We build humanoid robots that work in warehouses and hospital stores, and we need a right robotic hand on a two-axis wrist, complete with the end of the forearm. The robots handle boxes, bags, handles and small goods made for people, so the hand must have an adult's proportions, a thumb that meets the fingers, and fingertips that sense contact. If the supply is cut, the hand must not drop what it holds; the wrist may sink slowly.

Work is indoors, dry and sometimes dusty, at 5 to 35 °C. Our own technicians service the robots at the customer's site, so a damaged hand must come off without opening the forearm. We buy 500 a year on a fixed-price contract.

The maker should have, in house or through suppliers, machining, grinding, gear cutting, sheet metal, casting, printing, plastic and rubber moulding, heat treatment, coating and electronics assembly.

| Need | Target or limit |
|---|---|
| Arm interface | ISO 9409-1-50-4-M6; four-pin M8 plug, CAN FD |
| Supply | 24 V, 96 W at most |
| Wrist centre to longest fingertip | 230 mm at most |
| Width over the knuckles | 85 mm at most |
| Mass, complete | 1.25 kg at most |
| Pinch, thumb against index finger | 15 N |
| Working load at the palm, any attitude | 3 kg |
| Load hung from the closed fingers | 20 kg |
| Fingers, open to closed | 0.8 s at most |
| Wrist pitch, at any yaw | 70° each way |
| Wrist yaw | 30° each way |
| Life | 500,000 closings |
| Exchange of the hand | 10 minutes |
| Price | €9,000 at 500 a year |

---

**What the loads ask**

Three cases size the hand. A 15 N pinch loads one finger and the thumb. The 20 kg hang puts 196 N on the hand, 49 N on each finger, perhaps with no power. The 3 kg working load sizes the wrist: 50 mm up the palm it stands about 96 mm from the pitch axis, so 29.4 N × 0.096 m = 2.8 N m, and the hand's own weight adds 0.4 N m. I need 3.2 N m on a level palm, held continuously.

**Crossing the wrist's axes**

The simple wrist stacks two actuators. With 35 mm cases the axes end up at least 35 mm apart, and the far one carries another 29.4 × 0.035 = 1.0 N m. I cross them instead, 3 mm apart. The pitch actuator fills a 43 mm barrel lying across the wrist. The hand's fork grips the barrel's ends and the forearm's fork grips its flanks. The yaw actuator sits in the forearm and swings the barrel through a crank and rod, which also keeps its mass off the moving end.

The price is yaw travel, because a rod has a dead centre. I stop at 35° each way. Just beyond, the crank meets a boss on the frame at one end, and the rod meets the frame's head at the other.

Both actuators are bought, with 100:1 strain wave gears. Each is rated 3.3 N m. Pitch needs 3.2 of it on a level palm. Yaw gains at least 1.3 times through the rod: 4.3 N m. With the thumb upward the same load asks 3.3 N m there, and a 100 mm box on a tilted palm up to 3.9. A motor 4 mm shorter, rated 2.3 N m, would hold only 3.0, so the covers swell to 72 mm across to take the longer one, and its sockets are sunk in its rim.

The hang is worst with the forearm level and the hand pitched straight down, because the pull then runs along the yaw axis and one forearm cheek may take it all. The cheek's leg is weakest at its upper screw, where it is 14 mm wide and 7.5 mm thick less the countersunk hole: 196 N × 43 mm / 89 mm³ = 95 MPa, against a yield of about 275 MPa for 6061-T6.

**Getting force into a finger**

Tendons from forearm motors would leave the palm empty. But 15 N at the tip needs about 1.1 N m at the knuckle, or 170 N in a tendon on a 6.5 mm lever. Four of those would drag nearly 700 N across a moving wrist, and the hand could no longer come off simply. The motors go in the palm.

A motor in every joint would mean eleven. A 25 mm gearmotor leaves no room for anything else in a 28 mm finger segment, and five more drives would work against the price. Six motors do it: one for each finger, two for the thumb. Crossed links curl each finger's outer segment about 1.15 times as far as its knuckle turns, and another pair bends the thumb's tip.

Behind each knuckle a 10 mm brushless gearmotor turns an M4 × 0.7 screw. At its 0.12 N m peak and 25 % efficiency the nut pushes 2π × 0.12 × 0.25 / 0.0007 = 270 N. On the 6.5 mm crank that is 1.75 N m. The fingertip travels about 75 mm per radian of knuckle, so I expect 22 to 23 N in a half-closed pinch. Wide open, the crank's lever falls to 4.8 mm and the tip's rises; I estimate only 11 to 13 N.

Efficiency under 50 % means that the screw locks itself, so the motor presses for a second and then rests. In the hang, 49 N at 26 mm over the closed finger's 5.1 mm lever puts 250 N on the screw; its thrust bearing has a static rating of 930 N.

The nut only pushes. A spring in the first segment opens the finger with 3.1 to 6.4 N and holds every pin on its loaded side, so there is no free play. A knock on the finger's back folds it against the spring and leaves the screw alone.

The thumb swings 90° and bends 59°. On a crank the torque would fade toward both ends, so I use worms with 32-tooth wheels: 0.12 × 32 × 0.3 = 1.15 N m, even over the travel, and locking too. The index finger can therefore press against a thumb that stands still. Its 22 N at 70 mm puts 1.5 N m on an 8 mm wheel radius, or 190 N along the worm, against 500 N static for its bearing. The wheel's bronze teeth are weaker: 190 N / (5 mm × 0.5 mm × 0.36) = 210 MPa in bending if one carries it all. Their fatigue strength must be worked out before release, or the module raised.

**Fitting an adult palm**

The knuckles stand 19 to 20 mm apart and the segments are 14.8 mm wide, which leaves 4 to 5 mm between them at the knuckles. A finger's motor ends 57 mm below its knuckle. Under the little finger that leaves 21 mm above the hand's face, and the thumb's swing motor lies across there, its top at 19.5 mm. One milled frame carries fingers, thumb and boards. Two thin shells close the palm and carry no drive loads.

**Five hundred a year**

Finger parts run to 2,000 a year, but in four segment lengths. Casting or metal injection tools for each would weigh on the price, and the bearing seats would still need machining. I machine most of the aluminium parts from bar: 7075-T6 for frame, fingers and rod, 6061-T6 for shells and most of the wrist. One knuckle base and one outer core serve all four fingers, with two lengths of rubber tip, and one gearmotor type serves all six places. Link pins, axles, lead screws and worms are turned from 420 steel, hardened and ground. Links are laser-cut from hard 301 and reamed. Nuts and worm wheels are phosphor bronze. Tips, palm pad and the thumb's bellows are compression-moulded NBR. The forearm covers are moulded PC-ABS, 2 mm thick with 3° of draft on their rims.

**Wires across moving joints**

Supply and bus run from the M8 socket to the yaw actuator, then loop beside the barrel to the pitch actuator. The hand's flat lead leaves along the pitch axis through the idler bearing, and a loose turn inside the barrel takes up the pitch. Each fingertip has a film pressure sensor with a 0.05 mm flex tail. I keep its moving bends to 5.5 mm radius; in a full fist the little finger's comes down to about 4.5 mm, so its bow must be reshaped or that radius proved in the life test.

**Putting it together**

The bare flange goes on the arm first, while its four M6 bolts are open to a straight driver. The wrist then laps a wall on the flange and takes four M4 screws from the front. Fingers are complete modules, each held by two M2 screws. The thumb goes on before the shells. The hand drops on to the wrist last: a coaxial plug mates as the collar goes home, and three radial M3 screws hold it. Inside, the palm pad peels off to free the shell's screws, and the bellows is buttoned in without glue.

**Against the brief**

| Target | Verdict |
|---|---|
| Interface | Met: four M6 on a 50 mm circle, 31.5 mm pilot, four-pin M8, CAN FD |
| 96 W | Missed if all runs at full rating: hand 36 W, pitch 41 W, yaw 41 W make 118 W before motor losses, and with the larger pitch actuator asked for below 36 + 56 + 41 = 133 W. The controller must therefore slow the wrist until all drivers together draw no more than 96 W |
| Wrist centre to fingertip, 230 mm | Met: about 209 mm from the yaw axis |
| Width, 85 mm | Met: about 74 mm |
| Mass, 1.25 kg | Estimated 1.10 kg, before the larger pitch actuator; to be weighed |
| Pinch, 15 N | Half closed, about 22 N, to be tested; missed wide open. Gearing 11 N up to 15 would slow the closing to 0.62 × 15 / 11 = 0.85 s, so I ask the buyer whether a wide-open finger must pinch that hard |
| Working load, 3 kg | Missed in some attitudes. On a level palm pitch holds 3.2 of 3.3 N m, but a 100 mm box on a tilted palm asks up to 3.8. That, and loads held out in the fingers, are for short spells only. Yaw holds the box: 119 mm from its axis it asks 29.4 × 0.119 + 0.4 = 3.9 of 3.3 × 1.3 = 4.3 N m, a margin that must be checked again once the barrel is settled. Pitch needs a larger actuator, rated for at least 4.5 N m, because its thicker barrel lengthens the lever behind the 3.8; barrel and lever have to be worked out |
| Hang, 20 kg | Screws and cheeks hold on calculation while the hand hangs straight down. The controller must let the pitch give way until the load hangs under its axis: held 24 mm beside it, 196 N asks 4.7 N m, over the rating. Proof load to be tested |
| Closing, 0.8 s | 8.4 mm of nut travel at 13.6 mm/s is 0.62 s unloaded; to be tested |
| Pitch, 70° | Met: 92.5° straight, narrowed to 80° at full yaw so that the bridge clears the forearm's cheeks; to be checked again with the thicker barrel |
| Yaw, 30° | Met: 35° |
| Life | To be tested: return spring, flex tails and worm wheels first |
| Thumb meets the fingers | Missed at ring and little finger: fully swung, its centre stays 23.5 mm from the ring finger's, and their half widths cover only 14.8 mm. It needs more swing, unless index and middle finger are enough; I ask the buyer |
| Hold without power | Screws and worms lock; to be tested under vibration |
| Exchange in 10 minutes | Three screws and one plug; to be timed |
| Price | Not costed; six motors, shared finger parts and milling without casting tools serve it. Quotes are needed before the contract |

Two more weak spots stay open. The finger joints are open to dust, since seals would take width and force; their wear in it is to be tested, and wipers added if it is too fast. The wrist has no brake, so without power it sinks against its shorted windings. How fast it sinks under 3 kg, and how hot its actuators run at 35 °C, must be worked out before release.

Open points, not yet in the model that follows:

- The larger pitch actuator, with barrel and forks to suit, and yaw's margin with them: these hold up release.
- The wide-open pinch: it holds up release only if the buyer needs 15 N there.
- More swing for the thumb: it holds up release only if the buyer needs it to meet the ring and little fingers.
- A larger module for the worm wheels, if their teeth prove too weak: release waits for that calculation.

design.py (build123d, millimetres) builds the pieces and their assembly, and ends with product, the parts list, where each made piece names the folder of its shop programs. Its other words: bodies: what moves as one, the first standing still; joins: how the copies of a body hold; joints: a tree, each at 0 in the pose drawn; loops: pins that close a linkage; couples: gears, screws, belts and cables; springs: their two ends; cables: drawn only; order: each copy with the way it comes from, and how far; show: about six seconds of the product at work; stands: false if it is held, hung or bolted down; mounted: what a wall, door or bench holds; slings: cloth or cord fast to two bodies; bends: pressed aside as the other moves; part_of: the larger machine; yearly: how many are made in a year; spec: the ratings, loads, sizes and flows of such a product; drives: what moves each axis; tools: tool points with their payload; tolerances: datums, sizes and fits that matter, by piece. Part 1 of 4:

FILE: design.py
"""Right robot hand, six motors and eleven joints, on a crossed two-axis wrist and the end of its forearm."""
import math
from collections import defaultdict
from functools import cache

from build123d import *


# Heights. The palm faces -y and the thumb stands on the +x side.
HAND_Z = 170                      # the hand's face, above the end of the forearm flange
PITCH_Z, YAW_Z = HAND_Z - 46, HAND_Z - 49
PLAY = 0.1                        # each side in a fork
PIN_D, PIN_RUN = 2, 2.05          # the holes that hold pins and dowels, and those that run or slip on them
PIN_OVER = 0.02                   # link pins and bushes are this much over their holes
AXLE_D, BUSH_D, BUSH_L = 3, 4, 2
JOURNAL_D = AXLE_D - 0.03         # of all that runs in a 3 mm bush
AXLE_LAND, AXLE_THREAD = 1, 4.8   # the axle's end that is pressed into its fork; the depth of its two threads
LEAD_IN = 0.3
HEAD_D, HEAD_H, HEAD_SINK = 4.5, 0.6, 0.4   # low-head screws in the ends of the axles
LINK_T, EYE_R, LINK_R = 1, 2, 1.3
PITCHES = {2: 0.4, 2.5: 0.45, 3: 0.5, 4: 0.7, 8: 0.5}
CLEAR = {2: 2.4, 2.5: 2.9, 3: 3.4, 4: 4.5, 6: 6.6}
CAP_HEAD = {2: 3.8, 2.5: 4.5, 3: 5.5, 4: 7, 6: 10}
SUNK_HEAD, SINK = {2: 4.48, 2.5: 5.6, 3: 6.72}, 0.3
BEARINGS = {"684": (4, 5.6, 9, 4), "688": (8, 10.6, 16, 5), "6800": (10, 12.9, 19, 5)}
THRUST_BEARINGS = {"F3-6M": (6, 2.8, 0.8), "F3-8M": (8, 3.5, 1)}   # diameter, height, thickness of a washer
DRIVE_BUSH_D, DRIVE_BUSH_L, BUSH_FLANGE = 7, 3, 1
TIGHT, SHOULDER = 0.01, 0.3       # interference in the pressed bearings' seats (N7); step at the end of a reamed seat

# Fingers: knuckle x, y, z in the hand, fan, roll, first segment's length, tip. In a finger, z runs along it and +y to its back.
FINGERS = {"Index": (29, 1.5, 83.5, 8, -4, 31, "Short"), "Middle": (10, 3, 87, 3.5, 0, 36, "Long"),
           "Ring": (-10, 3, 84.5, 1, 0, 34, "Long"), "Little": (-29, 1.5, 77.5, -5, 7, 28, "Short")}
LEAN, CURL = 10, 81               # the open finger leans toward the palm; its travel
KNUCKLE_W, JOINT_W = 14.8, 13.5
BASE_W, HUB_W, SLOT_W = 11.4, 10.4, 6.4
SPACER_D, SPACER_L, SPACER_NECK = 3.6, 4.2, 3
CRANK_R, CRANK_DIP = 6.5, 40.5    # drive pin, behind the knuckle
ANCHOR_R, ANCHOR_DIP = 5, 30      # fixed pin of the coupling links, before the knuckle
TAIL_R, TAIL_DIP = 4.4, 58        # their pin in the outer segment
DRIVE_LINK_L = 11
SCREW_Y, SCREW_D, SCREW_TOP = 5.4, 4, -5.9   # M4 x 0.7 lead screw
NUT_D, NUT_W, NUT_L = 6.5, 6.2, 4
TRUNNION_D, YOKE_FOOT = 2.5, 1.6  # the yoke stands loose on the nut, this far under its trunnions
THRUST_Z, THRUST_WALL = -21.7, 2.2   # top of the screw's thrust bearing, and the wall under it
SCREW_COLLAR, SCREW_RELIEF, CLIP_WINDOW = (5.6, 0.7), (3.1, 1.1), (7, 1.6)   # across, along
# The return spring pulls the outer segment open, and through the links the first one, with 3.1 to 6.4 N, its initial tension included.
# So all pins, the yoke and the nut always bear on the side on which a grip loads them, and the finger has no free play.
SPRING_D, SPRING_WIRE, SPRING_COILS, SPRING_FREE = 3.9, 0.5, 31, 16.2   # free length of the coils alone: the hooks reach on round pin and spacer
SPRING_TENSION = 1.9              # N, wound into its closed coils
SPRING_GROOVE_L, SPRING_GROOVE_DEEP, SPRING_GROOVE_R = 15, 0.6, 3.1   # its room inside the first segment's back, from the middle joint
SPRING_PIN = (3, -25)             # neck of its grooved pin in the first segment's back, from the middle joint
SPRING_PIN_L, SPRING_PIN_END, HOOK_W = 6, 1, 0.8   # DIN 1469; the groove of a hook
BASE_FRONT, BASE_SEAT, BASE_CHIN = -7.3, -2.5, -9.2
BASE_SCREWS = (-12, -18)
PEG_W, PEG_T, PEG_L, PEG_TILT, TIP_START = 6.4, 5, 21, 16, 5.8
FILM = (5, 0.3, 10)               # pressure sensor
TIP_ROWS = [(0, 6.2, -5.7, 6.3), (6, 6.0, -6.3, 5.3), (13, 5.7, -8.0, 3.4), (19, 6.0, -11.2, 1.0), (24, 6.3, -13.8, -1.6),
            (28, 5.8, -15.0, -4.2), (31, 4.5, -15.1, -6.9), (32.8, 2.7, -14.2, -9.4), (33.6, 0.7, -12.6, -11.4)]   # z, half width, front, back
TIP_SCALE = {"Long": 0.98, "Short": 0.82}

# Gearmotors, 10 mm, held by an M8 x 0.5 nose
MOTOR_D, MOTOR_L, MOTOR_FLATS, NOSE_D, NOSE_L, NOSE_GAP = 10, 25, 9, 8, 3.2, 0.1
TANG_W, TANG_DEEP, TAIL_L = 1, 1.6, 2.95
CLIP_GROOVE, CLIP_T, CLIPS = 2.3, 0.6, {2.3: 6, 3.2: 7}   # DIN 6799: each groove, and the diameter of its clip
END_PLAY = 0.04                   # of lead screws and worms
MOTOR_TORQUE = {"rated": 0.043, "peak": 0.12}   # N m at the tang: 2.7 mN m/A at 0.55 and 1.5 A, through 36:1 at 80 %
SCREW_EFFICIENCY, WORM_EFFICIENCY = 0.25, 0.3   # greased; both lock themselves

# Worm drives of the thumb, 32:1, right-handed
MODULE, TEETH, WHEEL_W, WHEEL_HUB, WHEEL_PIN_R = 0.5, 32, 5, 0.4, 5.3
WORM_D, WORM_L, WORM_NECK, WORM_SPAN, CENTRES, BACKLASH = 5.8, 5.6, 4.4, 12, 11, 0.01
LEAD_ANGLE = math.degrees(math.asin(MODULE / WORM_D))
WORM_LEAD = math.pi * MODULE / math.cos(math.radians(LEAD_ANGLE))
RIM_R, RIM_EDGE, MESH_PLAY = 8.7, (0.9, 0.45), 0.05   # the throated wheel's rim, the bevel of its sides (radial, axial), and the backlash of the pair
ADJUSTER_L, ADJUSTER_NOSE, ADJUSTER_SLOT = 2.7, 0.3, 0.8
SHAFT_D, SHAFT_L = 4, 35          # the swing shaft

# Thumb. In its carrier +y points away from the swing axis; in sleeve and tip z runs along them and +y to their backs.
SWING_X, SWING_Y, SWING, SWING_RANGE = 13.5, -7.5, 30, 90
WORM_Z, CARRIER_TOP = 14.5, 39.5
ARM_UNDER, ARM_TOP = CARRIER_TOP + 0.5, CARRIER_TOP + 4.2   # the frame's arm over the carrier; its bearing is pressed down on to the carrier afterwards
BEND_Y, BEND_Z, BEND, BEND_RANGE, SLEEVE_TILT = 13.6, 31, 25, 59, 42
TIP_Y, TIP_Z = 11.8, 44
THUMB_W, THUMB_FORK, THUMB_HUB, THUMB_LINK_T = 17.4, 13, 10.2, 1.2
THUMB_PIN_L = THUMB_FORK - 2 * PLAY   # the fork's walls keep the links on their pins
THUMB_ANCHOR, THUMB_TAIL = 113, -70   # where the thumb links' pins stand, from +y
SLEEVE_ROWS = [(13, 10.4, 0.3, 21.7), (28, 9.6, 1.5, 21), (39, 8.8, 2.6, 20.3), (49, 8.6, 3.2, 20)]
CUFF_T, CUFF_START, CUFF_END, TONGUE_END, TONGUE_Y = 1, 14.2, 27.5, 35.5, 7.5
THUMB_ROWS = [(0, 8.2, -4.6, 10.2), (7, 8.6, -5.8, 10.6), (13, 8.2, -4.6, 10.7), (18, 7, -2, 10.7), (21.5, 5.1, 1.4, 10.6), (23.4, 3, 4.8, 10.3), (24.3, 0.8, 8, 9.4)]
PAD_SEAT_Z, GUIDE_PIN = 4.8, (8, 2.6)
THUMB_FILM, THUMB_PEG_TILT, THUMB_PEG_W = (-1, 6), 14, 8

# Palm: z, left, right, front, back, fullness in front and behind, and how far the webs between the fingers sink in.
# The upper rows arch with the knuckles
PALM_ROWS = [(2.5, -21.3, 21.3, -20.8, 20.8, 2, 2, 0), (11, -27, 26.6, -20.3, 21.3, 2.2, 2.7, 0), (25, -32, 31, -18.3, 21.3, 2.5, 3.6, 0),
             (40, -34, 33.1, -16, 21.3, 2.8, 3.8, 0), (55, -35.1, 34.2, -14.2, 21.3, 3.1, 3.8, 0), (63, -35.7, 34.9, -13.3, 21.1, 3.4, 3.8, 0),
             (68, -36, 35.4, -12.4, 20.3, 3.8, 3.9, 0), (71.5, -36.2, 35.7, -11.2, 19, 4.2, 4.2, 0.03), (74, -36.3, 36, -9.7, 17.4, 4.6, 4.6, 0.18),
             (76, -36.4, 36.2, -8.5, 15.8, 5, 5, 0.48), (78, -36.5, 36.4, -7.7, 14.6, 5, 5, 0.76)]
KNUCKLE_Z, ARCH = 84, (86.8, 0.1, -0.0075)   # the arch of the knuckles, as a parabola in x
SEAM_Y, SEAM_GAP, CROWN, ROOF = 4, 0.05, -7.5, -13.5
SHELL_T, PAD_T = 1.2, 1.2
# Edges of the pad: (x, z) at y = PAD_TOP_Y and (y, z) at x = PAD_SIDE_X, with the slants that set its walls square to the skin
PAD_TOP_Y, PAD_SIDE_X = -6.5, -28
PAD_TOP, PAD_TOP_SLANT = [(-40, 61.7), (-32, 62.5), (-25.8, 64), (-16.4, 69.2), (0, 73.1), (15, 72.1), (26.3, 67.8), (40, 64.8)], 20
PAD_SIDE, PAD_SIDE_SLANT = [(-18, 1), (-12.2, 6.5), (-9.6, 12), (-8.7, 18), (-8.4, 26), (-7.3, 45), (-6.5, 63), (-6, 80)], 25
RIDGE_CENTRE, RIDGE_PITCH, RIDGE_W, RIDGE_DEEP, RIDGES = (-32, 59), 2.6, 0.9, 0.25, 22
THUMB_WINDOW = [(0.9, 12.5, 9), (13, 5.4, 9), (40, 5.6), (40, 54.5), (16, 56.7, 14), (0.4, 41, 14)]
# Foot of the bellows on the palm (angle from +x toward the front, row); how far its folds sag there, how high their crests stand, and how deep they are.
# They are deepest on the outer side, which doubles its length as the thumb swings across the palm
BELLOWS_FOOT = [(14, 60, 2.4, 1.6, 4.7), (37, 57.4, 2, 1.7, 3.5), (61, 52.5, 0.5, 2, 3.4), (83, 44, 0, 2, 3.7), (95, 32, 0, 2, 3.8), (95, 20, -0.6, 2, 4.3),
                (87, 10, -2.1, 2.9, 4.7), (65, 4.4, -2.4, 3.2, 4.4), (38, 3.2, -2, 2.9, 4.2), (12, 3.4, -2.2, 3.5, 4.9), (-7, 7, -0.8, 2.8, 5.7), (-8, 23, -0.3, 2.7, 5.3),
                (-6.5, 41.6, 0, 2.5, 5.4), (-5, 56.2, 1.2, 2.2, 5.8)]
BELLOWS_AXIS = (45, 70)           # from the front, and from upright
FOLD_UPRIGHT, FOLD_FADE = 5, 0.35   # folds that stand closer than this have upright flanks; the last crest is this share lower
FOLDS, BELLOWS_T, BELLOWS_HEM, BELLOWS_END, BELLOWS_COLLAR = 5, 0.9, 0.1, 18, 3.5
HEM_NECK, HEM_LIP = 0.4, 0.8      # in widths of the hem, about 2.4: its neck through the palm's window, and its lip behind the shells
BEAD_Z, BEAD_W, BEAD_H, COLLAR_TIGHT = BELLOWS_END + 1.9, 1.6, 0.6, 0.15   # the cuff's bead, on which the collar is stretched

# Palm frame and boards
RING_T, FOOT_D, FOOT_TOP, BOLT_R, SPIGOT_D, DOWEL_AT = 2.4, 36, 7, 15, 20, (-11, 10)
PLATE_FRONT, PLATE_BACK, SPINE_FRONT, SPINE_BACK, SPINE_X, POST_D = -5, 1.3, -6.5, -2, (-16.5, 3.5), 4.4
KEEPER_AT = (SWING_X - 6.1, SWING_Y - 1.4)
LEAD_WAY_AT, LEAD_WAY = (-3.2, -1.6), (4.7, 12)   # passes the plug on the hand socket's lead
THUMB_WAY_X, THUMB_WAY_Z, THUMB_LOOP_Z = -1, (48.5, 61), 61.5   # passes the plugs on the thumb's leads; the top of their slack loop
BOARD_Y, BOARD_T, BOARD_W, BOARD_Z0, BOARD_Z1 = 14.2, 1, 44, 20.5, 61.5
BOARD_HOLE, BOARD_ROUND = 2.2, 1.5
BOARD_SCREWS = [(16.9, 58), (-18.6, 58), (-2, 32)]
BACK_SEAT, BACK_SCREWS = 17, [(-0.9, 66.5), (6, 11), (-6, 11)]
PALM_SCREWS, PALM_SCREW_GRIP = [(20.5, 66.6, -8), (-19, 51, -9.3), (-12.5, 12.5, -13.6)], 1   # x, z, the end of the frame's post
POWER_Y, POWER_X0, POWER_X1, POWER_Z0, POWER_Z1 = -6.9, -19, 2, 17, 45
POWER_SCREWS, HEAT_PAD = [(-1, 42), (-1, 29)], (-15, -5, 25, 40)
# Mouths of the plugs, at the boards' edges: x, z, and the angle from +x at which the lead leaves
MOTOR_PLUGS = {"Index": (BOARD_W / 2, 34.1, 0), "Middle": (14.6, BOARD_Z0, -90), "Ring": (0.7, BOARD_Z0, -90), "Little": (-BOARD_W / 2, 34.1, 180),
               "Swing": (-BOARD_W / 2, 48, 180), "Bend": (BOARD_W / 2, 48, 0)}
SENSOR_PLUGS = {"Index": (10.8, BOARD_Z1, 90), "Middle": (4.8, BOARD_Z1, 90), "Ring": (-6.6, BOARD_Z1, 90), "Little": (-12.6, BOARD_Z1, 90), "Thumb": (THUMB_WAY_X, BOARD_Z1, 90)}
LINK_PLUG, OUTLET_PLUG, HOST_PLUG = (-12.2, BOARD_Z0, -90), (POWER_X0, 38, 180), (-6, POWER_Z0, -90)
PLUG_H, FLEX_Y = 1.2, BOARD_Y + BOARD_T + 0.5   # where a lead enters its plug, and a flex tail its socket
HOST_CABLE, HAND_LEAD, LINK_CABLE, MOTOR_LEAD, FLEX = 1.8, 0.9, 1, 0.6, 0.05   # diameter of the two host cables, thickness of the flat ones
FLEX_R = 5.5                      # radius of a flex tail's moving bends: 110 times its thickness

# Wrist, about the pitch axis
COLLAR_D, COLLAR_T, COLLAR_SPIGOT, BRIDGE_T, EAR_W = 40, 6, 24, 12, 14
COLLAR_SCREWS, COLLAR_SCREW_Z, COLLAR_END, COLLAR_BORE = (-30, 90, 210), -11, -13.6, 14
BRIDGE_FLOOR, COAX_D, COAX_L, COAX_FLANGE = COLLAR_END - 0.3, 6, 7, (11, 0.5)   # the hand's plug stands on this floor
PANEL_D, PANEL_PITCH, PANEL_NUT = 8, 1, (10, 2)   # thread of both panel plugs, and their nut
RELIEF_W, RELIEF_DEEP, RELIEF_R = 27, 2.7, 5   # under the bridge, where the forearm's cheeks pass; its rim is the pitch's stop
GROOVE_W, GROOVE_DEEP = 4.4, 1.8   # way of the hand's lead: along the pitch axis, up the idler cheek, under the bridge
BARREL_D, BARREL_L, CAP_T, CAP_SCREW_R = 43, 36, 4.5, 19.5
CAP_SCREWS = {1: range(14, 360, 72), -1: range(90, 360, 120)}   # in the drive cap and in the idler cap, from +y
CHEEK_X, CHEEK_T, CHEEK_R, CHEEK_EDGE = 23.5, 4, 14.5, 0.7
CHEEK_SCREW_Y, CHEEK_SCREW_Z, CHEEK_DOWEL_Y, CHEEK_DOWEL_Z = 3.5, 4, 4.6, 9.2   # z under the cheek's top
BOSS_Y, BOSS_D, FORK_Y, FORK_T, FORK_R, FORK_W, FORK_ROUND, TRUNNION_SEAT = 24, 21, 24.6, 4.9, 12.4, 14, 2, 2.4
PITCH_RANGE, YAW_RANGE, YAW = 92.5, 35, 5   # each way; the hand leans toward its little finger
# Both actuators have a size 8 strain wave gear, 100:1 at 70 %, which bears 3.3 N m on average and 4.8 at peak, up to 8500 rpm.
# A rotor of 28 mm at 4.5 kPa gives 0.05 N m for good with their 9 mm stack.
PITCH_DRIVE, YAW_DRIVE = {"rated": 3.3, "peak": 4.8, "speed": 500}, {"rated": 3.3, "peak": 4.8, "speed": 500}
YAW_RATIO = (1.3, 2)              # of crank and rod, least and most
ACTUATOR_D, PILOT_D, OUTPUT_D, OUTPUT_H, CASE_R, OUTPUT_R = 35, 22, 18, 2, 14.5, 6
PITCH_ACTUATOR_L, YAW_ACTUATOR_L = 30, 30
YAW_SOCKETS = (-90, 114)          # the ways in which the bays of the yaw actuator's sockets open, from +x: to the host's plug, and to the cable clip
LEAD_PLUG, LEAD_SOCKET, PLUG_DEEP, PLUG_TIGHT = (3.2, 2.6, 5), (GROOVE_W, 3.6, 6), 4, 0.04   # on both ends of the hand's lead: wide, high, long
OUTLET_AT, LEAD_SOCKET_X = (5, 11), -20   # its sockets, in the pitch actuator's back and under the bridge
CASE_SCREWS, OUTPUT_SCREWS = range(23, 360, 90), range(45, 360, 90)
LUG_X, LUG_Y, LUG_Z, LUG_D, ROD_Y, ROD_T, ROD_PIN = 25, -9.3, -20, 9, -9.5, 4, 4    # from the yaw axis
ROD_EYE_R, ROD_HOLE, ROD_HOLE_AT = 4.4, 1.2, 4.8
ROD_GAP, ROD_BACK, ROD_WEB, ROD_PIN_L = 4.4, 9.6, (9, 15, 24), 10   # the rod's fork; its web starts, tapers and ends
YAW_MOTOR_Z, ARM_R, ARM_DIP = YAW_Z - 76, 21, 18.5
CLEVIS_L, CLEVIS_R, CLEVIS_T, CLEVIS_BACK = 10, 4, 2.8, 3.8   # the crank's two cheeks
CRANK_PIN_HEAD, CRANK_PIN_GROOVE = (5.4, 0.8), 3.2
STOP_D, STOP_H, STOP_ANGLE = 6, 4, 33   # just past the yaw's range, and short of dead centre, the crank meets this boss or the rod the frame's head
CABLE_X, CABLE_WAY, CABLE_SLEEVE, SET_SCREW = -11, 7.1, (5, 7, 4), (5, 156)
BRACKET_T, BRACKET_W, BRACKET_BACK, BRACKET_TAB = 0.8, 6, 3, 6
BRACKET_ANGLE, BRACKET_SCREW_R, BRACKET_R, TIE_Z = 240, 19.2, 23.6, -3.6
SET_SCREW_SINK, ROD_BUSH = 4.4, 5.5
CHEEK_THREAD, COVER_THREAD, FORK_THREAD, DOWEL_DEEP = 7, 5.5, 8, 4.6   # depths of blind holes

# Forearm
FLANGE_D, FLANGE_Z, FLANGE_TOP = 62, 4, 10
FLANGE_BOLTS_R, FLANGE_PILOT, FLANGE_PIN = 25, 31.5, 6   # ISO 9409-1-50-4-M6, the tool's side
FLANGE_BOLT_L = 14
COLUMN_X, COLUMN_FRONT, COLUMN_BACK, COLUMN_TOP, HEAD_Y, WALL_T = 22, -5, 10, YAW_Z - 39, 14, 3
COLUMN_SHOULDER, ROD_ROOM = [(COLUMN_X, 64), (8, 74)], (3.2, 67)   # x, z: on the left, and on the right where the rod's fork passes
FORK_SCREWS, FORK_LEG = (-43, -53), 7.5   # from the yaw axis; a cheek's leg bears the 20 kg alone when they pull along that axis
LAP_Y, LAP_BACK, LAP_TOP, LAP_GAP = 3, 12, 25, 0.3   # the frame's foot laps a wall on the flange, and is screwed to it from the front
DOWEL_SLIP = 4.05                 # its holes for the wall's dowels
COLUMN_SCREWS, COLUMN_DOWELS, COLUMN_SINK = [(-17, 21), (-9, 15), (9, 15), (17, 21)], [(-17, 14), (17, 14)], 4.2   # x, z
COVER_ROWS = [(FLANGE_Z + 0.5, 33.3), (30, 35.8), (51, 35.8), (YAW_Z - 33.5, 25.5)]   # z, radius; widest over the yaw actuator
COVER_T, COVER_DRAFT, COVER_SCREWS = 2, 3, [(5, 31), (5, 59)]
PORT_Y, PORT_Z, PORT_T, PORT_W, PORT_HOLE = 27.2, 18, 2.5, 14, 13   # the flange's upstand for the host's plug, and its hole in the covers
PORT_WAY = 10.5                   # its socket goes in through the flange's wall


def polar(r, angle, about=(0, 0)):
    return about[0] + r * math.cos(math.radians(angle)), about[1] + r * math.sin(math.radians(angle))


def turned(point, angle):
    return polar(math.hypot(*point), math.degrees(math.atan2(point[1], point[0])) + angle)


def moved(point, by):
    return point[0] + by[0], point[1] + by[1]


# Pins of the linkages as (y, z), worked out from the sizes above
CRANK_PIN = polar(CRANK_R, -CRANK_DIP)
ANCHOR_PIN = polar(ANCHOR_R, 180 + ANCHOR_DIP)
TAIL_PIN = polar(TAIL_R, -TAIL_DIP)
NUT_AT = (SCREW_Y, CRANK_PIN[1] - math.sqrt(DRIVE_LINK_L ** 2 - (SCREW_Y - CRANK_PIN[0]) ** 2))
SCREW_SPAN = THRUST_BEARINGS["F3-8M"][1] + THRUST_WALL + BUSH_FLANGE
MOTOR_Z = THRUST_Z - SCREW_SPAN - NOSE_L
WORM_END = WORM_SPAN / 2 + DRIVE_BUSH_L
WORM_MOTOR = WORM_END + NOSE_L
WORM_SHOULDER = (WORM_SPAN - END_PLAY) / 2 - THRUST_BEARINGS["F3-6M"][1]
WHEEL_FACE = WHEEL_W / 2 + WHEEL_HUB
THUMB_ANCHOR_PIN = polar(WHEEL_PIN_R, THUMB_ANCHOR, (BEND_Y, BEND_Z))
THUMB_JOINT = moved(turned((TIP_Y, TIP_Z), -SLEEVE_TILT), (BEND_Y, BEND_Z))
THUMB_TAIL_PIN = polar(WHEEL_PIN_R, THUMB_TAIL)
LUG_PIN = moved(turned((LUG_X, LUG_Z), YAW), (0, YAW_Z))  # these two as (x, z)
ARM_PIN = polar(ARM_R, -ARM_DIP, (0, YAW_MOTOR_Z))
CUT, KEEP = Mode.SUBTRACT, Mode.INTERSECT
X, Y, Z = Vector(1, 0, 0), Vector(0, 1, 0), Vector(0, 0, 1)


def tail_pin(finger):
    """The outer pin of a finger's coupling links, from its knuckle."""
    return turned(moved(TAIL_PIN, (0, FINGERS[finger][5])), LEAN)


def in_palm(finger, across, along):
    """The (x, z) in the hand of a place beside and above a knuckle."""
    x, _, z, fan, *_ = FINGERS[finger]
    return moved(turned((across, along), -fan), (x, z))


def knuckle(finger):
    """A finger's own frame in the hand."""
    x, y, z, fan, roll, *_ = FINGERS[finger]
    return Pos(x, y, z) * Rot(0, fan, 0) * Rot(0, 0, roll)


# Sketches and features

def outline(corners):
    """A face through corners (u, v) or (u, v, radius)."""
    edges, spans = [], []
    for before, here, after in zip(corners[-1:] + corners[:-1], corners, corners[1:] + corners[:1]):
        p, r = Vector(*here[:2]), sum(here[2:])
        a, b = (Vector(*before[:2]) - p).normalized(), (Vector(*after[:2]) - p).normalized()
        half = math.acos(a.dot(b)) / 2
        spans.append((p + a * r / math.tan(half), p + (a + b).normalized() * (r / math.sin(half) - r), p + b * r / math.tan(half), r))
    for (start, middle, end, r), following in zip(spans, spans[1:] + spans[:1]):
        edges += [Edge.make_three_point_arc(start, middle, end)] if r else []
        edges += [Edge.make_line(end, following[0])] if (end - following[0]).length > 1e-6 else []
    return Face(Wire(edges))


def belt(*circles):
    """A face inside a belt laid anticlockwise round circles (u, v, radius); a negative radius is a hollow, 0 a corner."""
    runs, edges = [], []
    for (u, v, r), (u2, v2, r2) in zip(circles, circles[1:] + circles[:1]):
        way = math.degrees(math.atan2(v2 - v, u2 - u) - math.acos((r - r2) / math.hypot(u2 - u, v2 - v)))
        runs.append((way, polar(r, way, (u, v)), polar(r2, way, (u2, v2))))
    for (u, v, r), (came, _, start), (goes, end, ahead) in zip(circles, runs[-1:] + runs[:-1], runs):
        sweep = (goes - came) % 360 if r > 0 else -((came - goes) % 360)
        edges += [Edge.make_three_point_arc(start, polar(r, came + sweep / 2, (u, v)), end)] if r else []
        edges.append(Edge.make_line(end, ahead))
    return Face(Wire(edges))


def rect(u0, u1, v0, v1, r=0):
    return outline([(u0, v0, r), (u1, v0, r), (u1, v1, r), (u0, v1, r)])


def disc(d, at=(0, 0)):
    return Face(Wire.make_circle(d / 2, Plane((*at, 0))))


def along_x(sketch, x0, x1, mode=Mode.ADD):
    """Extrudes a sketch in (y, z)."""
    extrude(Plane.YZ.offset(x0) * sketch, x1 - x0, dir=X, mode=mode)


def along_y(sketch, y0, y1, mode=Mode.ADD):
    """Extrudes a sketch in (x, z)."""
    extrude(Plane.XZ.offset(-y0) * sketch, y1 - y0, dir=Y, mode=mode)


def along_z(sketch, z0, z1, mode=Mode.ADD):
    extrude(Plane.XY.offset(z0) * sketch, z1 - z0, dir=Z, mode=mode)


def turn(profile, at=Plane.XY, mode=Mode.ADD):
    """Revolves corners (radius, z) about the normal of a plane."""
    revolve(at.location * (Plane.XZ * outline(profile)), Axis(at.origin, at.z_dir), mode=mode)


def hole(at, way, *steps, within=Location()):
    """A hole from a point: (diameter, depth) for each step, and (mouth, diameter, depth) for a 90 degree countersink."""
    profile, depth = [(0, 0)], 0
    for *mouth, d, deep in steps:
        profile += [(mouth[0] / 2, depth), (d / 2, round(depth + (mouth[0] - d) / 2, 6))] if mouth else [(d / 2, depth)]
        profile.append((d / 2, depth := deep))
    turn(list(dict.fromkeys(profile + [(0, depth)])), Plane(within * Plane(at, z_dir=way).location), CUT)


def countersink(at, way, mouth, d, depth):
    """A countersunk hole in a round face, where the cone runs on above its mouth."""
    hole(Vector(at) - Vector(way), way, (mouth + 2, d, depth + 1))


def thread(d, depth):
    """The steps of a blind tapped hole: the thread, and the drilled room under the tap."""
    return (d, depth), (d - PITCHES[d], depth + 2 * PITCHES[d])


def through_x(at, d, reach=30):
    along_x(disc(d, at), -reach, reach, CUT)


def seat_x(at, d, width, sides=(1, -1)):
    """A reamed hole across a piece, with a lead-in at each end from which something is pressed in."""
    through_x(at, d)
    for side in sides:
        hole((side * width / 2, *at), X * -side, (d + 2 * LEAD_IN, d, LEAD_IN))


def between(rows, z):
    """The row at z, on a smooth curve through rows that start with their z."""
    k = max([0] + [i for i, row in enumerate(rows[:-1]) if row[0] <= z])
    step = rows[k + 1][0] - rows[k][0]
    t = (z - rows[k][0]) / step
    rate = lambda i, c: (rows[min(i + 1, len(rows) - 1)][c] - rows[max(i - 1, 0)][c]) / (rows[min(i + 1, len(rows) - 1)][0] - rows[max(i - 1, 0)][0])
    return [(1 + 2 * t) * (1 - t) ** 2 * rows[k][c] + t * t * (3 - 2 * t) * rows[k + 1][c]
            + step * t * (1 - t) * ((1 - t) * rate(k, c) - t * rate(k + 1, c)) for c in range(len(rows[0]))]


def oval_point(half, depth, full, angle):
    """A point of a superellipse: 2 is an ellipse, 5 nearly square."""
    c, s = polar(1, angle)
    return polar((abs(c / half) ** full + abs(s / depth) ** full) ** (-1 / full), angle)


def limb(rows, full, wall=0):
    """A smooth solid along z through rows (z, half width, front, back), less a wall; full is (front, back)."""
    sections = []
    for z, half, front, back in rows:
        unit = [oval_point(1, 1, full[angle < 180], angle) for angle in range(270, 360, 15)] + [oval_point(1, 1, full[angle < 180], angle) for angle in range(0, 270, 15)]
        points = [Vector(u * (half - wall), (front + back) / 2 + v * ((back - front) / 2 - wall), z) for u, v in unit]
        sections.append(Wire([Edge.make_spline(points[12:] + points[:12], periodic=True, parameters=list(range(25)))]))
    return Solid.make_loft(sections)


def sewn(*skins):
    """The solid inside faces that meet at their edges."""
    return Solid(Shell([face for skin in skins for face in skin.faces()]))


def axle_hole(at, width):
    """The bore of a joint's axle, with a seat for a screw's head at each end."""
    through_x(at, AXLE_D)
    for side in (1, -1):
        hole((side * (width / 2 + 3), *at), X * -side, (HEAD_D + 0.3, 3 + HEAD_SINK))


# Fingers

def first_segment(finger):
    length, crank = FINGERS[finger][5], turned(CRANK_PIN, -LEAN)
    low, high, floor = BASE_W / 2 + PLAY, HUB_W / 2 + PLAY, 5.7
    with BuildPart() as part:
        add(limb([(-9, KNUCKLE_W / 2, -7.2, 8.2), (3, KNUCKLE_W / 2, -7.2, 8), (length / 2, 7, -6.9, 7.5), (length - 4, JOINT_W / 2, -6.5, 7.2), (length + 7, JOINT_W / 2, -6.3, 7)], (3, 4.5)))
        along_x(belt((0, 0, 3.8), (*crank, 2.2), (5, -3, 4), (9, length - 9, 0), (0, length, 4.9), (-8, length - 10, 0), (-8, 14, 0)), -10, 10, KEEP)
        along_y(rect(-low, low, -15, 12, 4.5), -10, floor, CUT)
        along_y(rect(-low, low, -15, -2, 2), 0, floor + 0.6, CUT)
        along_y(rect(-low, low, -15, -5, 2), 0, 12, CUT)
        along_y(rect(-high, high, length - 8.7, length + 15, 3.1), -10, floor, CUT)
        along_y(rect(-high, high, length - 5.4, length + 15, 1.6), 0, 12, CUT)   # clears the swing of the outer segment's tail
        along_z(rect(-4.4, 4.4, -5.3, floor, 3.1), 9, length, CUT)
        along_z(disc(2 * SPRING_GROOVE_R, (0, floor + SPRING_GROOVE_DEEP - SPRING_GROOVE_R)), length - SPRING_GROOVE_L, length, CUT)   # clears the return spring
        along_y(disc(PIN_D, (0, length + SPRING_PIN[1])), floor, 12, CUT)
        axle_hole((0, 0), KNUCKLE_W)
        axle_hole((0, length), JOINT_W)
        through_x(crank, PIN_D)
    return part.part


def make_index_finger_segment():
    return first_segment("Index")


def make_middle_finger_segment():
    return first_segment("Middle")


def make_ring_finger_segment():
    return first_segment("Ring")


def make_little_finger_segment():
    return first_segment("Little")


def peg_corner(across, along):
    return moved(turned((across, along), PEG_TILT), (0.2, TIP_START))


def make_finger_core():
    with BuildPart() as part:
        along_x(belt((0, 0, 4.8), (*TAIL_PIN, 2.1), (1, 0.5, 4.4), (5.2, TIP_START, 0), (-5, TIP_START, 0)), -HUB_W / 2, HUB_W / 2)
        along_x(outline([peg_corner(-PEG_T / 2, -2), peg_corner(PEG_T / 2, -2), (*peg_corner(PEG_T / 2, PEG_L), 2), (*peg_corner(-PEG_T / 2, PEG_L), 1)]), -PEG_W / 2, PEG_W / 2)
        along_y(rect(-SLOT_W / 2, SLOT_W / 2, -12, 3.4, 1.6), -10, 10, CUT)
        along_y(rect(-1.6, 1.6, -1, TIP_START + 2.6, 1.55), -10, peg_corner(-PEG_T / 2, -3)[0], CUT)   # way of the flex tail
        seat_x((0, 0), BUSH_D, HUB_W)
        seat_x(TAIL_PIN, PIN_D, HUB_W, [1])
    return part.part


@cache
def tip_body(size):
    k = TIP_SCALE[size]
    return limb([(TIP_START + z * k, half, front - (1 - k) * (front + back) / 2, back - (1 - k) * (front + back) / 2) for z, half, front, back in TIP_ROWS], (2.3, 2.5))


@cache
def tip_socket():
    with BuildPart() as part:
        front, back = -PEG_T / 2 - FILM[1], PEG_T / 2
        along_x(outline([peg_corner(front, -4), peg_corner(back, -4), (*peg_corner(back, PEG_L), 2), (*peg_corner(front, PEG_L), 1)]), -PEG_W / 2, PEG_W / 2)
    return part.part


def fingertip(size):
    with BuildPart() as part:
        add(tip_body(size))
        add(tip_socket(), mode=CUT)
    return part.part


def make_long_fingertip():
    return fingertip("Long")


def make_short_fingertip():
    return fingertip("Short")


def make_knuckle_base():
    with BuildPart() as part:
        half, floor, back = BASE_W / 2, SCREW_Y - NUT_D / 2 - 0.05, SCREW_Y + 5.2
        along_x(belt((BASE_FRONT, BASE_CHIN, 0), (floor, BASE_CHIN, 0), (floor, -3, 0), (0, 0, 3.4), (-2.8, -0.8, 4.5)), -half, half)
        along_z(outline([(-half, BASE_FRONT, 4), (half, BASE_FRONT, 4), (half, 9), (-half, 9)]), BASE_CHIN, 9, KEEP)
        along_x(outline([(BASE_SEAT, MOTOR_Z), (back, MOTOR_Z), (back, THRUST_Z), (7.3, THRUST_Z), (7.3, -7, 1.5), (BASE_SEAT, -7)]), -half, half)
        for side in (1, -1):
            along_z(outline([(side * (half + 1), back - 4), (side * (half + 1), back + 1), (side * (half - 4), back + 1)]), MOTOR_Z, THRUST_Z, CUT)
        channel = NUT_W / 2 + LINK_T + 0.15
        along_y(rect(-channel, channel, THRUST_Z, -4, 1.6), floor, 12, CUT)
        along_y(rect(-channel, channel, -8, 9), 2.95, 12, CUT)   # way in for the drive links
        along_y(rect(-SLOT_W / 2, SLOT_W / 2, -5.8, 9, 1.6), -10, 10, CUT)
        (d, height, _), (wide, high), clip = THRUST_BEARINGS["F3-8M"], CLIP_WINDOW, THRUST_Z - SCREW_SPAN - CLIP_T - 0.15
        along_z(disc(d + 0.1, (0, SCREW_Y)), THRUST_Z - height, 9, CUT)
        hole((0, SCREW_Y, MOTOR_Z), Z, *thread(NOSE_D, NOSE_L), (BUSH_D + 2 * LEAD_IN, BUSH_D, NOSE_L + BUSH_FLANGE + THRUST_WALL))
        along_y(rect(-wide / 2, wide / 2, clip, clip + high, 0.78), SCREW_Y, 12, CUT)
        seat_x((0, 0), BUSH_D, BASE_W)
        through_x(ANCHOR_PIN, PIN_D)
        for z in BASE_SCREWS:
            along_y(disc(2, (0, z)), BASE_SEAT, floor, CUT)
    return part.part


def tang_slot(end):
    along_y(rect(-TANG_W / 2, TANG_W / 2, end - 1, end + TANG_DEEP), -3, 3, CUT)


def screw_profile():
    """The lead screw from its tail to its tip, with z = 0 under its collar."""
    (collar, t), (relief, run_out), r, journal, top = SCREW_COLLAR, SCREW_RELIEF, SCREW_D / 2, JOURNAL_D / 2, SCREW_TOP - THRUST_Z
    end, clip = -SCREW_SPAN - TAIL_L, -SCREW_SPAN - END_PLAY
    groove = clip - CLIP_T - 0.04
    return [(0, end), (journal - LEAD_IN, end), (journal, end + LEAD_IN), (journal, groove), (CLIP_GROOVE / 2, groove), (CLIP_GROOVE / 2, clip), (journal, clip),
            (journal, 0), (collar / 2, 0), (collar / 2, t), (relief / 2, t), (relief / 2, t + run_out), (r, t + run_out), (r, top - 0.45), (r - 0.45, top), (0, top)]


def make_lead_screw():
    with BuildPart() as part:
        turn(screw_profile())
        tang_slot(screw_profile()[0][1])
    return part.part


def yoke_profile():
    r, pin, half, end = NUT_D / 2, TRUNNION_D / 2, NUT_W / 2, NUT_W / 2 + LINK_T + 0.1
    return [(0, -end), (pin, -end), (pin, -half), (r, -half), (r, half), (pin, half), (pin, end), (0, end)]


def make_nut_yoke():
    """The nut only pushes it. A blow on the finger's back lifts it off, and the finger folds against its spring: nothing pulls on the screw or its clip."""
    with BuildPart() as part:
        turn(yoke_profile(), Plane.YZ)
        along_z(disc(2 * NUT_D), -NUT_D, -YOKE_FOOT, CUT)
        along_z(disc(SCREW_D + PLAY), -NUT_D, NUT_D, CUT)
    return part.part


def make_lead_nut():
    """The floor of the knuckle base's channel keeps it from turning."""
    with BuildPart() as part:
        along_z(rect(-NUT_W / 2, NUT_W / 2, -NUT_D / 2, NUT_D / 2), -NUT_L, 0)
        along_z(disc(SCREW_D), -NUT_L, 0, CUT)
    return part.part


SPRING_L = math.dist(SPRING_PIN, TAIL_PIN) - (PIN_D + SPACER_D) / 2


def make_return_spring():
    """Its coils as fitted; one hook lies in the grooved pin's neck, and the other, a quarter turn on, in the spacer's groove."""
    with BuildPart() as part:
        along_z(disc(SPRING_D) - disc(SPRING_D - 2 * SPRING_WIRE), 0, SPRING_L)
    return part.part


def make_drive_link():
    waist = DRIVE_LINK_L / 2 + 0.4
    with BuildPart() as part:
        along_z(belt((0, 0, TRUNNION_D / 2 + 1), (waist, -LINK_R - 12, -12), (DRIVE_LINK_L, 0, EYE_R - 0.1), (waist, LINK_R + 12, -12)), 0, LINK_T)
        along_z(disc(TRUNNION_D + 0.04), 0, LINK_T, CUT)
        along_z(disc(PIN_RUN, (DRIVE_LINK_L, 0)), 0, LINK_T, CUT)
    return part.part


def flat_link(length, knee, bow, t=LINK_T):
    """A link with two eyes, bowed at a knee to pass what lies in its way."""
    with BuildPart() as part:
        along_z(belt((0, 0, EYE_R), (knee, -bow, LINK_R), (length, 0, EYE_R), (knee, LINK_R + 4.2 - bow, -4)), 0, t)
        for u in (0, length):
            along_z(disc(PIN_RUN, (u, 0)), 0, t, CUT)
    return part.part


def finger_link(finger):
    length = math.dist(ANCHOR_PIN, tail_pin(finger))
    return flat_link(length, length - 6, 0.9)


def make_index_link():
    return finger_link("Index")


def make_middle_link():
    return finger_link("Middle")


def make_ring_link():
    return finger_link("Ring")


def make_little_link():
    return finger_link("Little")


def tube_profile(bore, d, length, edge):
    return [(bore / 2, 0), (d / 2 - edge, 0), (d / 2, edge), (d / 2, length - edge), (d / 2 - edge, length), (bore / 2, length)]


def tube(bore, d, length, edge=0.1):
    with BuildPart() as part:
        turn(tube_profile(bore, d, length, edge))
    return part.part


def spacer_profile():
    """With a groove for the return spring's hook."""
    plain, r, neck, low, high = tube_profile(PIN_RUN, SPACER_D, SPACER_L, 0.2), SPACER_D / 2, SPACER_NECK / 2, (SPACER_L - HOOK_W) / 2, (SPACER_L + HOOK_W) / 2
    return [*plain[:3], (r, low), (neck, low), (neck, high), (r, high), *plain[3:]]


def make_link_spacer():
    with BuildPart() as part:
        turn(spacer_profile())
    return part.part


def pin_profile(length):
    """The thumb's pins carry links on their very ends, and have their lead-in in the holes."""
    return [(0, 0), *tube_profile(0, PIN_D + PIN_OVER, length, 0.15 if length == THUMB_PIN_L else LEAD_IN)[1:]]


def link_pin(length):
    with BuildPart() as part:
        turn(pin_profile(length))
    return part.part


def make_link_pin_10():
    return link_pin(10)


def make_link_pin_13():
    return link_pin(THUMB_PIN_L)


def make_link_pin_14():
    return link_pin(14)


def axle_profile(width):
    """From its nose to the land that is pressed into the fork, so that it is the bushes that turn. Tapped M2 from each end."""
    r, land, drilled, end = JOURNAL_D / 2, (AXLE_D + PIN_OVER) / 2, 1 - PITCHES[2] / 2, width - 2 * HEAD_SINK
    return [(1, 0), (r - 0.2, 0), (r, LEAD_IN), (r, end - AXLE_LAND), (land, end - AXLE_LAND), (land, end),
            (1, end), (1, end - AXLE_THREAD), (drilled, end - AXLE_THREAD), (drilled, AXLE_THREAD), (1, AXLE_THREAD)]


def axle(width):
    with BuildPart() as part:
        turn(axle_profile(width))
    return part.part


def make_knuckle_axle():
    return axle(KNUCKLE_W)


def make_joint_axle():
    return axle(JOINT_W)


def make_thumb_axle():
    return axle(THUMB_W)


# Thumb

def worm_bore(at, way, relief):
    """The thread of gearmotor and adjuster, the worm's room, the seat of the far bush, and beyond its shoulder a relief of some depth."""
    core, seat = NOSE_D - PITCHES[NOSE_D], NOSE_L + 2 * WORM_END
    hole(at, way, (NOSE_D, NOSE_L + DRIVE_BUSH_L), (core, seat - DRIVE_BUSH_L), (DRIVE_BUSH_D, seat), (DRIVE_BUSH_D - 2 * SHOULDER, seat + relief))


def adjuster_profile():
    """z = 0 on the face that bears on the thrust bearing."""
    r, nose, bore = NOSE_D / 2, THRUST_BEARINGS["F3-6M"][0] / 2, AXLE_D / 2
    return [(bore, -ADJUSTER_L), (r - LEAD_IN, -ADJUSTER_L), (r, LEAD_IN - ADJUSTER_L), (r, -ADJUSTER_NOSE - LEAD_IN), (r - LEAD_IN, -ADJUSTER_NOSE), (nose, -ADJUSTER_NOSE), (nose, 0), (bore, 0)]


def make_worm_adjuster():
    """The worm's near bush, threaded M8 x 0.5, with a slot for a hollow driver."""
    with BuildPart() as part:
        turn(adjuster_profile())
        along_y(rect(-TANG_W / 2, TANG_W / 2, -ADJUSTER_L - 1, ADJUSTER_SLOT - ADJUSTER_L), -NOSE_D, NOSE_D, CUT)
    return part.part


def worm_profile():
    """The blank from its tail to its far end, with z = 0 in the middle of the thread."""
    journal, neck, r, half = JOURNAL_D / 2, WORM_NECK / 2, WORM_D / 2 + MODULE, WORM_SHOULDER
    end, tip = -WORM_END - TAIL_L, WORM_END - 0.2
    return [(0, end), (journal - LEAD_IN, end), (journal, end + LEAD_IN), (journal, -half), (neck, -half), (neck, -WORM_L / 2), (r, -WORM_L / 2), (r, WORM_L / 2),
            (neck, WORM_L / 2), (neck, half), (journal, half), (journal, tip - LEAD_IN), (journal - LEAD_IN, tip), (0, tip)]


WORM_ROOT = WORM_D / 2 - 1.25 * MODULE
WORM_GAP = WORM_LEAD / 2 + BACKLASH - 2.5 * MODULE * math.tan(math.radians(20))   # the groove's width at its root


def make_worm():
    rise = 2.25 * MODULE + 0.1
    low, high = WORM_GAP / 2, WORM_GAP / 2 + rise * math.tan(math.radians(20))
    section = Plane.XZ * outline([(WORM_ROOT, -low), (WORM_ROOT + rise, -high), (WORM_ROOT + rise, high), (WORM_ROOT, low)])
    groove = Solid.sweep(section, Wire([Edge.make_helix(WORM_LEAD, WORM_LEAD, WORM_D / 2)]), is_frenet=True)
    with BuildPart() as part:
        turn(worm_profile(), Plane.XY.rotated((0, 0, 100)))
        for k in range(-3, 3):
            add(groove.moved(Pos(0, 0, k * WORM_LEAD)), mode=CUT, clean=False)
        tang_slot(worm_profile()[0][1])
    return part.part


WHEEL_R = TEETH * WORM_LEAD / math.pi / 2
THROAT_R, HOB_R, WHEEL_ROOM = WORM_D / 2 - MODULE, WORM_D / 2 + 1.25 * MODULE, 2 * RIM_R + 0.4


def wheel_profile():
    """The blank; its throat is the arc through the three middle corners."""
    hub, half = BEARINGS["684"][1] / 2, WHEEL_W / 2
    side = [(SHAFT_D / 2, WHEEL_FACE), (hub, WHEEL_FACE), (hub, half), (RIM_R - RIM_EDGE[0], half), (RIM_R, half - RIM_EDGE[1]), (RIM_R, math.sqrt(THROAT_R ** 2 - (CENTRES - RIM_R) ** 2))]
    return [*((r, -z) for r, z in side), (CENTRES - THROAT_R, 0), *side[::-1]]


def gap_root(z):
    return CENTRES - math.sqrt(HOB_R ** 2 - z ** 2)


def gap_flank(z, r, side):
    """The angle up to which a hob of the worm's own form, sunk in to the worm's place, clears the gap on +x at a height and a radius."""
    swept = []
    for angle in (k / 4 for k in range(-120, 121)):
        x, y = polar(r, angle)
        out, round_it = math.hypot(CENTRES - x, z), math.atan2(z, CENTRES - x)
        half = WORM_LEAD / 4 + (MESH_PLAY - BACKLASH) / 2 - (out - WORM_D / 2) * math.tan(math.radians(20))
        swept += [side * angle + math.degrees((half + side * (WORM_LEAD * round_it / math.tau - y)) / WHEEL_R)] * (out < HOB_R + 1e-6)
    return side * max(swept)

def tooth_gap():
    sections = []
    for z in (WHEEL_W * k / 6 for k in range(-3, 4)):
        up, down = ([Vector(*polar(r, gap_flank(z, r, side)), z) for r in (gap_root(z) + rise * MODULE for rise in (0, 0.45, 1, 1.7, 2.5))] for side in (-1, 1))
        sections.append(Wire([Edge.make_spline(up), Edge.make_line(up[-1], down[-1]), Edge.make_spline(down[::-1]), Edge.make_line(down[0], up[0])]))
    return Solid.make_loft(sections)


def make_worm_wheel():
    """Its teeth wrap the worm and touch it along lines."""
    gap = tooth_gap()
    with BuildPart() as part:
        turn(wheel_profile())
        Torus(CENTRES, THROAT_R, mode=CUT)
        add([gap.rotate(Axis.Z, (k + 0.5) * 360 / TEETH) for k in range(TEETH)], mode=CUT)
        along_z(disc(PIN_D, (WHEEL_PIN_R, 0)), -WHEEL_FACE, WHEEL_FACE, CUT)
    return part.part


CARRIER_FOOT = WORM_Z + WHEEL_FACE


def make_thumb_carrier():
    with BuildPart() as part:
        bend, half, top = (BEND_Y, BEND_Z), THUMB_HUB / 2, CARRIER_TOP - 0.6
        along_z(belt((0, 0, 4.2), (0, -WHEEL_PIN_R, 2.2)), CARRIER_FOOT, CARRIER_FOOT + 4)
        along_z(disc(8.4), CARRIER_FOOT, top)
        along_z(disc(BEARINGS["684"][1]), top, CARRIER_TOP)
        along_x(belt((0, BEND_Z - 5.5, 0), (*bend, 5.2), (*THUMB_ANCHOR_PIN, 2.4), (0, top, 0)), -half, half)
        along_z(disc(THUMB_HUB), BEND_Z - 5.5, top)
        along_z(rect(-WHEEL_FACE - 0.03, WHEEL_FACE + 0.03, BEND_Y - WHEEL_R - 1.3, BEND_Y + 10, 1.6), CARRIER_FOOT + 5, CARRIER_TOP + 1, CUT)
        along_z(disc(SHAFT_D), CARRIER_FOOT, CARRIER_TOP, CUT)
        hole((half + 1, 0, BEND_Z), -X, (3, half + 1))   # set screw on the shaft
        along_z(disc(PIN_D, (0, -WHEEL_PIN_R)), CARRIER_FOOT, CARRIER_FOOT + 4, CUT)
        seat_x(bend, BUSH_D, THUMB_HUB)
        seat_x(THUMB_ANCHOR_PIN, PIN_D, THUMB_HUB, [1])
    return part.part


@cache
def sleeve_body(wall=0, past=0):
    rows = [(z + (past if k else -past) * (k in (0, len(SLEEVE_ROWS) - 1)), *rest) for k, (z, *rest) in enumerate(SLEEVE_ROWS)]
    return limb(rows, (2.8, 2.8), wall)


@cache
def cuff_room():
    """All that lies outside the sleeve's sunk face, where the cuff covers it."""
    with BuildPart() as part:
        along_x(outline([(-5, 0), (26, 0), (26, CUFF_END + 1), (TONGUE_Y, CUFF_END - 1, 2), (TONGUE_Y, TONGUE_END), (-5, TONGUE_END)]), -15, 15)
        add(sleeve_body(CUFF_T, 0.01), mode=CUT)
    return part.part


def make_thumb_sleeve():
    with BuildPart() as part:
        add(sleeve_body())
        add(cuff_room(), mode=CUT)
        along_x(belt((-3, 0, 0), (25, 0, 0), (25, TIP_Z + 2, 0), (TIP_Y + 4.5, TIP_Z + 1.8, 0), (TIP_Y, TIP_Z, 4.2), (5.8, 41.2, -1.6), (3, 39.2, 0), (-3, 39.2, 0)), -15, 15, KEEP)
        half, fork, top, back = THUMB_W / 2, THUMB_FORK / 2, CENTRES - 4.7, CENTRES + 5.6
        along_x(belt((0, 0, 5), (back - 2, -3, 2), (back, WORM_MOTOR + 1.5, 0), (3, WORM_MOTOR + 1.5, 0)), -half, half)
        along_z(rect(-4.8, 4.8, top, CENTRES + 4.8, 2.5), -WORM_END - 0.8, 0)
        along_y(rect(-fork, fork, -20, TONGUE_END, 1.6), -10, top, CUT)
        along_y(rect(-fork, fork, WORM_MOTOR, TONGUE_END, 1.6), 0, back, CUT)
        along_z(rect(-fork, fork, 5.3, back, 1.6), TONGUE_END - 3, TIP_Z + 10, CUT)
        along_y(rect(-fork, fork, TIP_Z - 11.5, TIP_Z + 15, 1.6), 10, 25, CUT)   # clears the links
        along_y(rect(-3.5, 3.5, -WORM_SPAN / 2, WORM_SPAN / 2, 1.6), 0, CENTRES, CUT)
        turn([(0, -WHEEL_W), (WHEEL_ROOM / 2, -WHEEL_W, 2.2), (WHEEL_ROOM / 2, WHEEL_W, 2.2), (0, WHEEL_W)], Plane.YZ, CUT)
        worm_bore((0, CENTRES, WORM_MOTOR), -Z, 1)
        axle_hole((0, 0), THUMB_W)
        axle_hole((TIP_Y, TIP_Z), THUMB_W)
        along_x(disc(PIN_D + 0.3, moved(turned(THUMB_TAIL_PIN, SLEEVE_TILT), (TIP_Y, TIP_Z))), -15, 0, CUT)   # way in for the links' pin
    return part.part


@cache
def cuff_body():
    """The sleeve's form, with a bead for the bellows' collar."""
    rows = [(*between(SLEEVE_ROWS, BEAD_Z + along * BEAD_W), BEAD_H * (1 - 4 * along ** 2)) for along in (-0.6, 0, 0.6)]
    return sleeve_body() + limb([(z, half + off, front - off, back + off) for z, half, front, back, off in rows], (2.8, 2.8))


def make_thumb_cuff():
    with BuildPart() as part:
        add(cuff_body())
        add(cuff_room(), mode=KEEP)
        along_z(disc(60), 0, CUFF_START, CUT)
    return part.part


@cache
def thumb_body():
    return limb(THUMB_ROWS, (2.3, 2.8))


def pad_seat():
    return outline([(-10, PAD_SEAT_Z), (6.4, PAD_SEAT_Z, 2.5), (7.2, 15, 20), (9.6, 26), (-10, 26)])


def thumb_peg(film=0):
    foot, top = (moved(turned((-film, along), -THUMB_PEG_TILT), THUMB_FILM) for along in (-2.5, FILM[2] + 1))
    return outline([foot, (8, foot[1]), (8, top[1]), (*top, 0.8)])


def make_thumb_tip():
    with BuildPart() as part:
        add(thumb_body())
        along_x(pad_seat(), -15, 15, CUT)
        along_x(belt((-12, -2, 0), (12, -2, 0), (12, 0.2, 0), (5.2, 1.2, 0), (0, 0, 4.5), (-12, 3.6, 0)), -15, 15, CUT)
        along_x(thumb_peg(), -THUMB_PEG_W / 2, THUMB_PEG_W / 2)
        along_x(belt((0, 0, 4.2), (*THUMB_TAIL_PIN, 2.1), (8, 2, 0), (4, PAD_SEAT_Z - 0.1, 0), (-4, PAD_SEAT_Z - 0.1, 0)), -THUMB_HUB / 2, THUMB_HUB / 2)
        seat_x((0, 0), BUSH_D, THUMB_HUB)
        seat_x(THUMB_TAIL_PIN, PIN_D, THUMB_HUB, [-1])
        along_y(rect(-1.6, 1.6, -3, PAD_SEAT_Z + 1, 1.55), 5.5, 12, CUT)
        along_y(disc(3, (0, PAD_SEAT_Z - 0.6)), -10, 6, CUT)   # drilled through from the notch; the flex tail leaves by its front end
        through_x(GUIDE_PIN, PIN_D)
    return part.part


def make_thumb_pad():
    with BuildPart() as part:
        add(thumb_body())
        along_x(pad_seat(), -15, 15, KEEP)
        along_x(thumb_peg(FILM[1]), -THUMB_PEG_W / 2, THUMB_PEG_W / 2, CUT)
    return part.part


def make_thumb_link():
    return flat_link(math.dist(THUMB_ANCHOR_PIN, moved(THUMB_JOINT, THUMB_TAIL_PIN)), 14, 2.85, THUMB_LINK_T)


# Palm

def ease(t):
    t = min(max(t, 0), 1)
    return t * t * (3 - 2 * t)


def knuckle_line(x):
    """The height of the knuckles over x, in steps that are blended across the webs."""
    row = sorted(FINGERS.values())
    level = lambda f: f[2] - (x - f[0]) * math.tan(math.radians(f[3]))
    return level(row[0]) + sum((level(b) - level(a)) * ease((x - (a[0] + b[0]) / 2) / 12 + 0.5) for a, b in zip(row, row[1:]))


def web(x):
    """1 midway between two fingers, 0 at a finger."""
    row = sorted(in_palm(finger, 0, CROWN)[0] for finger in FINGERS)
    return max(ease(1 - abs(x - (a + b) / 2) / 8.5) for a, b in zip(row, row[1:]))


def row_height(z, x):
    arch = ARCH[0] + ARCH[1] * x + ARCH[2] * x * x
    return z + ease((z - 25) / 45) * (arch - KNUCKLE_Z) + ease((z - 62) / 14) * (knuckle_line(x) - arch)


def palm_section(z, wall, flat=None):
    """The palm's outline at a row, less a wall; flat lays it out at that height."""
    _, left, right, front, back, *fulls, sink = between(PALM_ROWS, z)
    edges, count = [], 40
    middle, half = (left + right) / 2, (right - left) / 2 - wall * math.hypot(1, (between(PALM_ROWS, z + 0.1)[1] - left) / 0.1)
    for side, depth, full in zip((-1, 1), (SEAM_Y - front - wall, back - SEAM_Y - wall), fulls):
        spots = [side * math.cos(math.pi * k / count) for k in range(count + 1)]
        points = [Vector(x := middle + half * u, SEAM_Y + side * depth * (1 - max(sink, 0) * web(x)) * max(1 - abs(u) ** full, 0) ** (1 / full), flat or row_height(z, x)) for u in spots]
        lead = (points[1] - points[0]).length
        edges.append(Edge.make_spline(points, [Y * side * lead, Y * -side * lead], parameters=list(range(count + 1)), scale=False))
    return Wire(edges)


@cache
def palm_body(wall=0):
    """The palm's skin, or what lies a wall's thickness under it."""
    first, last, count = PALM_ROWS[0][0] - 0.3 * (wall > 0), PALM_ROWS[-1][0], 22
    sections = [palm_section(first + (last - first) * t * (1.3 - 0.3 * t * t), wall) for t in (k / count for k in range(count + 1))]
    lid = palm_section(last, wall, 95)
    return sewn(Shell.make_loft(sections), Shell.make_loft([sections[-1], lid], True), Face(sections[0]), Face(lid))


def above_crown(drop):
    corners = [(*in_palm(f, side * 8.2, drop), 1.6) for f in reversed(FINGERS) for side in (-1, 1)]
    return outline([in_palm("Little", -12, drop), *corners[1:-1], in_palm("Index", 12, drop), (45, 100), (-45, 100)])


@cache
def pad_room():
    """All that lies in front of the pad's recess."""
    top, side = (Face(Wire([Edge.make_spline([Vector(*p) for p in line]), *Wire.make_polygon([line[-1], *corners, line[0]], close=False).edges()]))
                 for line, corners in ((PAD_TOP, [(40, -10), (-40, -10)]), (PAD_SIDE, [(-70, 80), (-70, 1)])))
    with BuildPart() as part:
        loft([Plane.XZ.offset(-PAD_TOP_Y - run) * Pos(0, max(-run, 0) * math.tan(math.radians(PAD_TOP_SLANT))) * top for run in (-20, 0, 12)], ruled=True)
        extrude(Plane.YZ.offset(PAD_SIDE_X) * side, 80, dir=(*polar(1, PAD_SIDE_SLANT), 0), both=True, mode=KEEP)
        add(palm_body(PAD_T), mode=CUT)
    return part.part


def finger_gate(finger):
    """The way out of the palm for a knuckle base, open toward the seam."""
    _, y, _, _, roll, *_ = FINGERS[finger]
    half = BASE_W / 2 + 0.3
    front, back = ([turned((u, v), roll) for u in (-half, half)] for v in (BASE_FRONT - 0.3, 10))
    waist = [(min(front[0][0], back[0][0]) - 0.01, SEAM_Y - y), (max(front[1][0], back[1][0]) + 0.01, SEAM_Y - y)]
    return outline([(*front[0], 3.6), (*front[1], 3.6), waist[1], (*back[1], 3), (*back[0], 3), waist[0]] if roll else [(*front[0], 3.6), (*front[1], 3.6), (*back[1], 3), (*back[0], 3)])
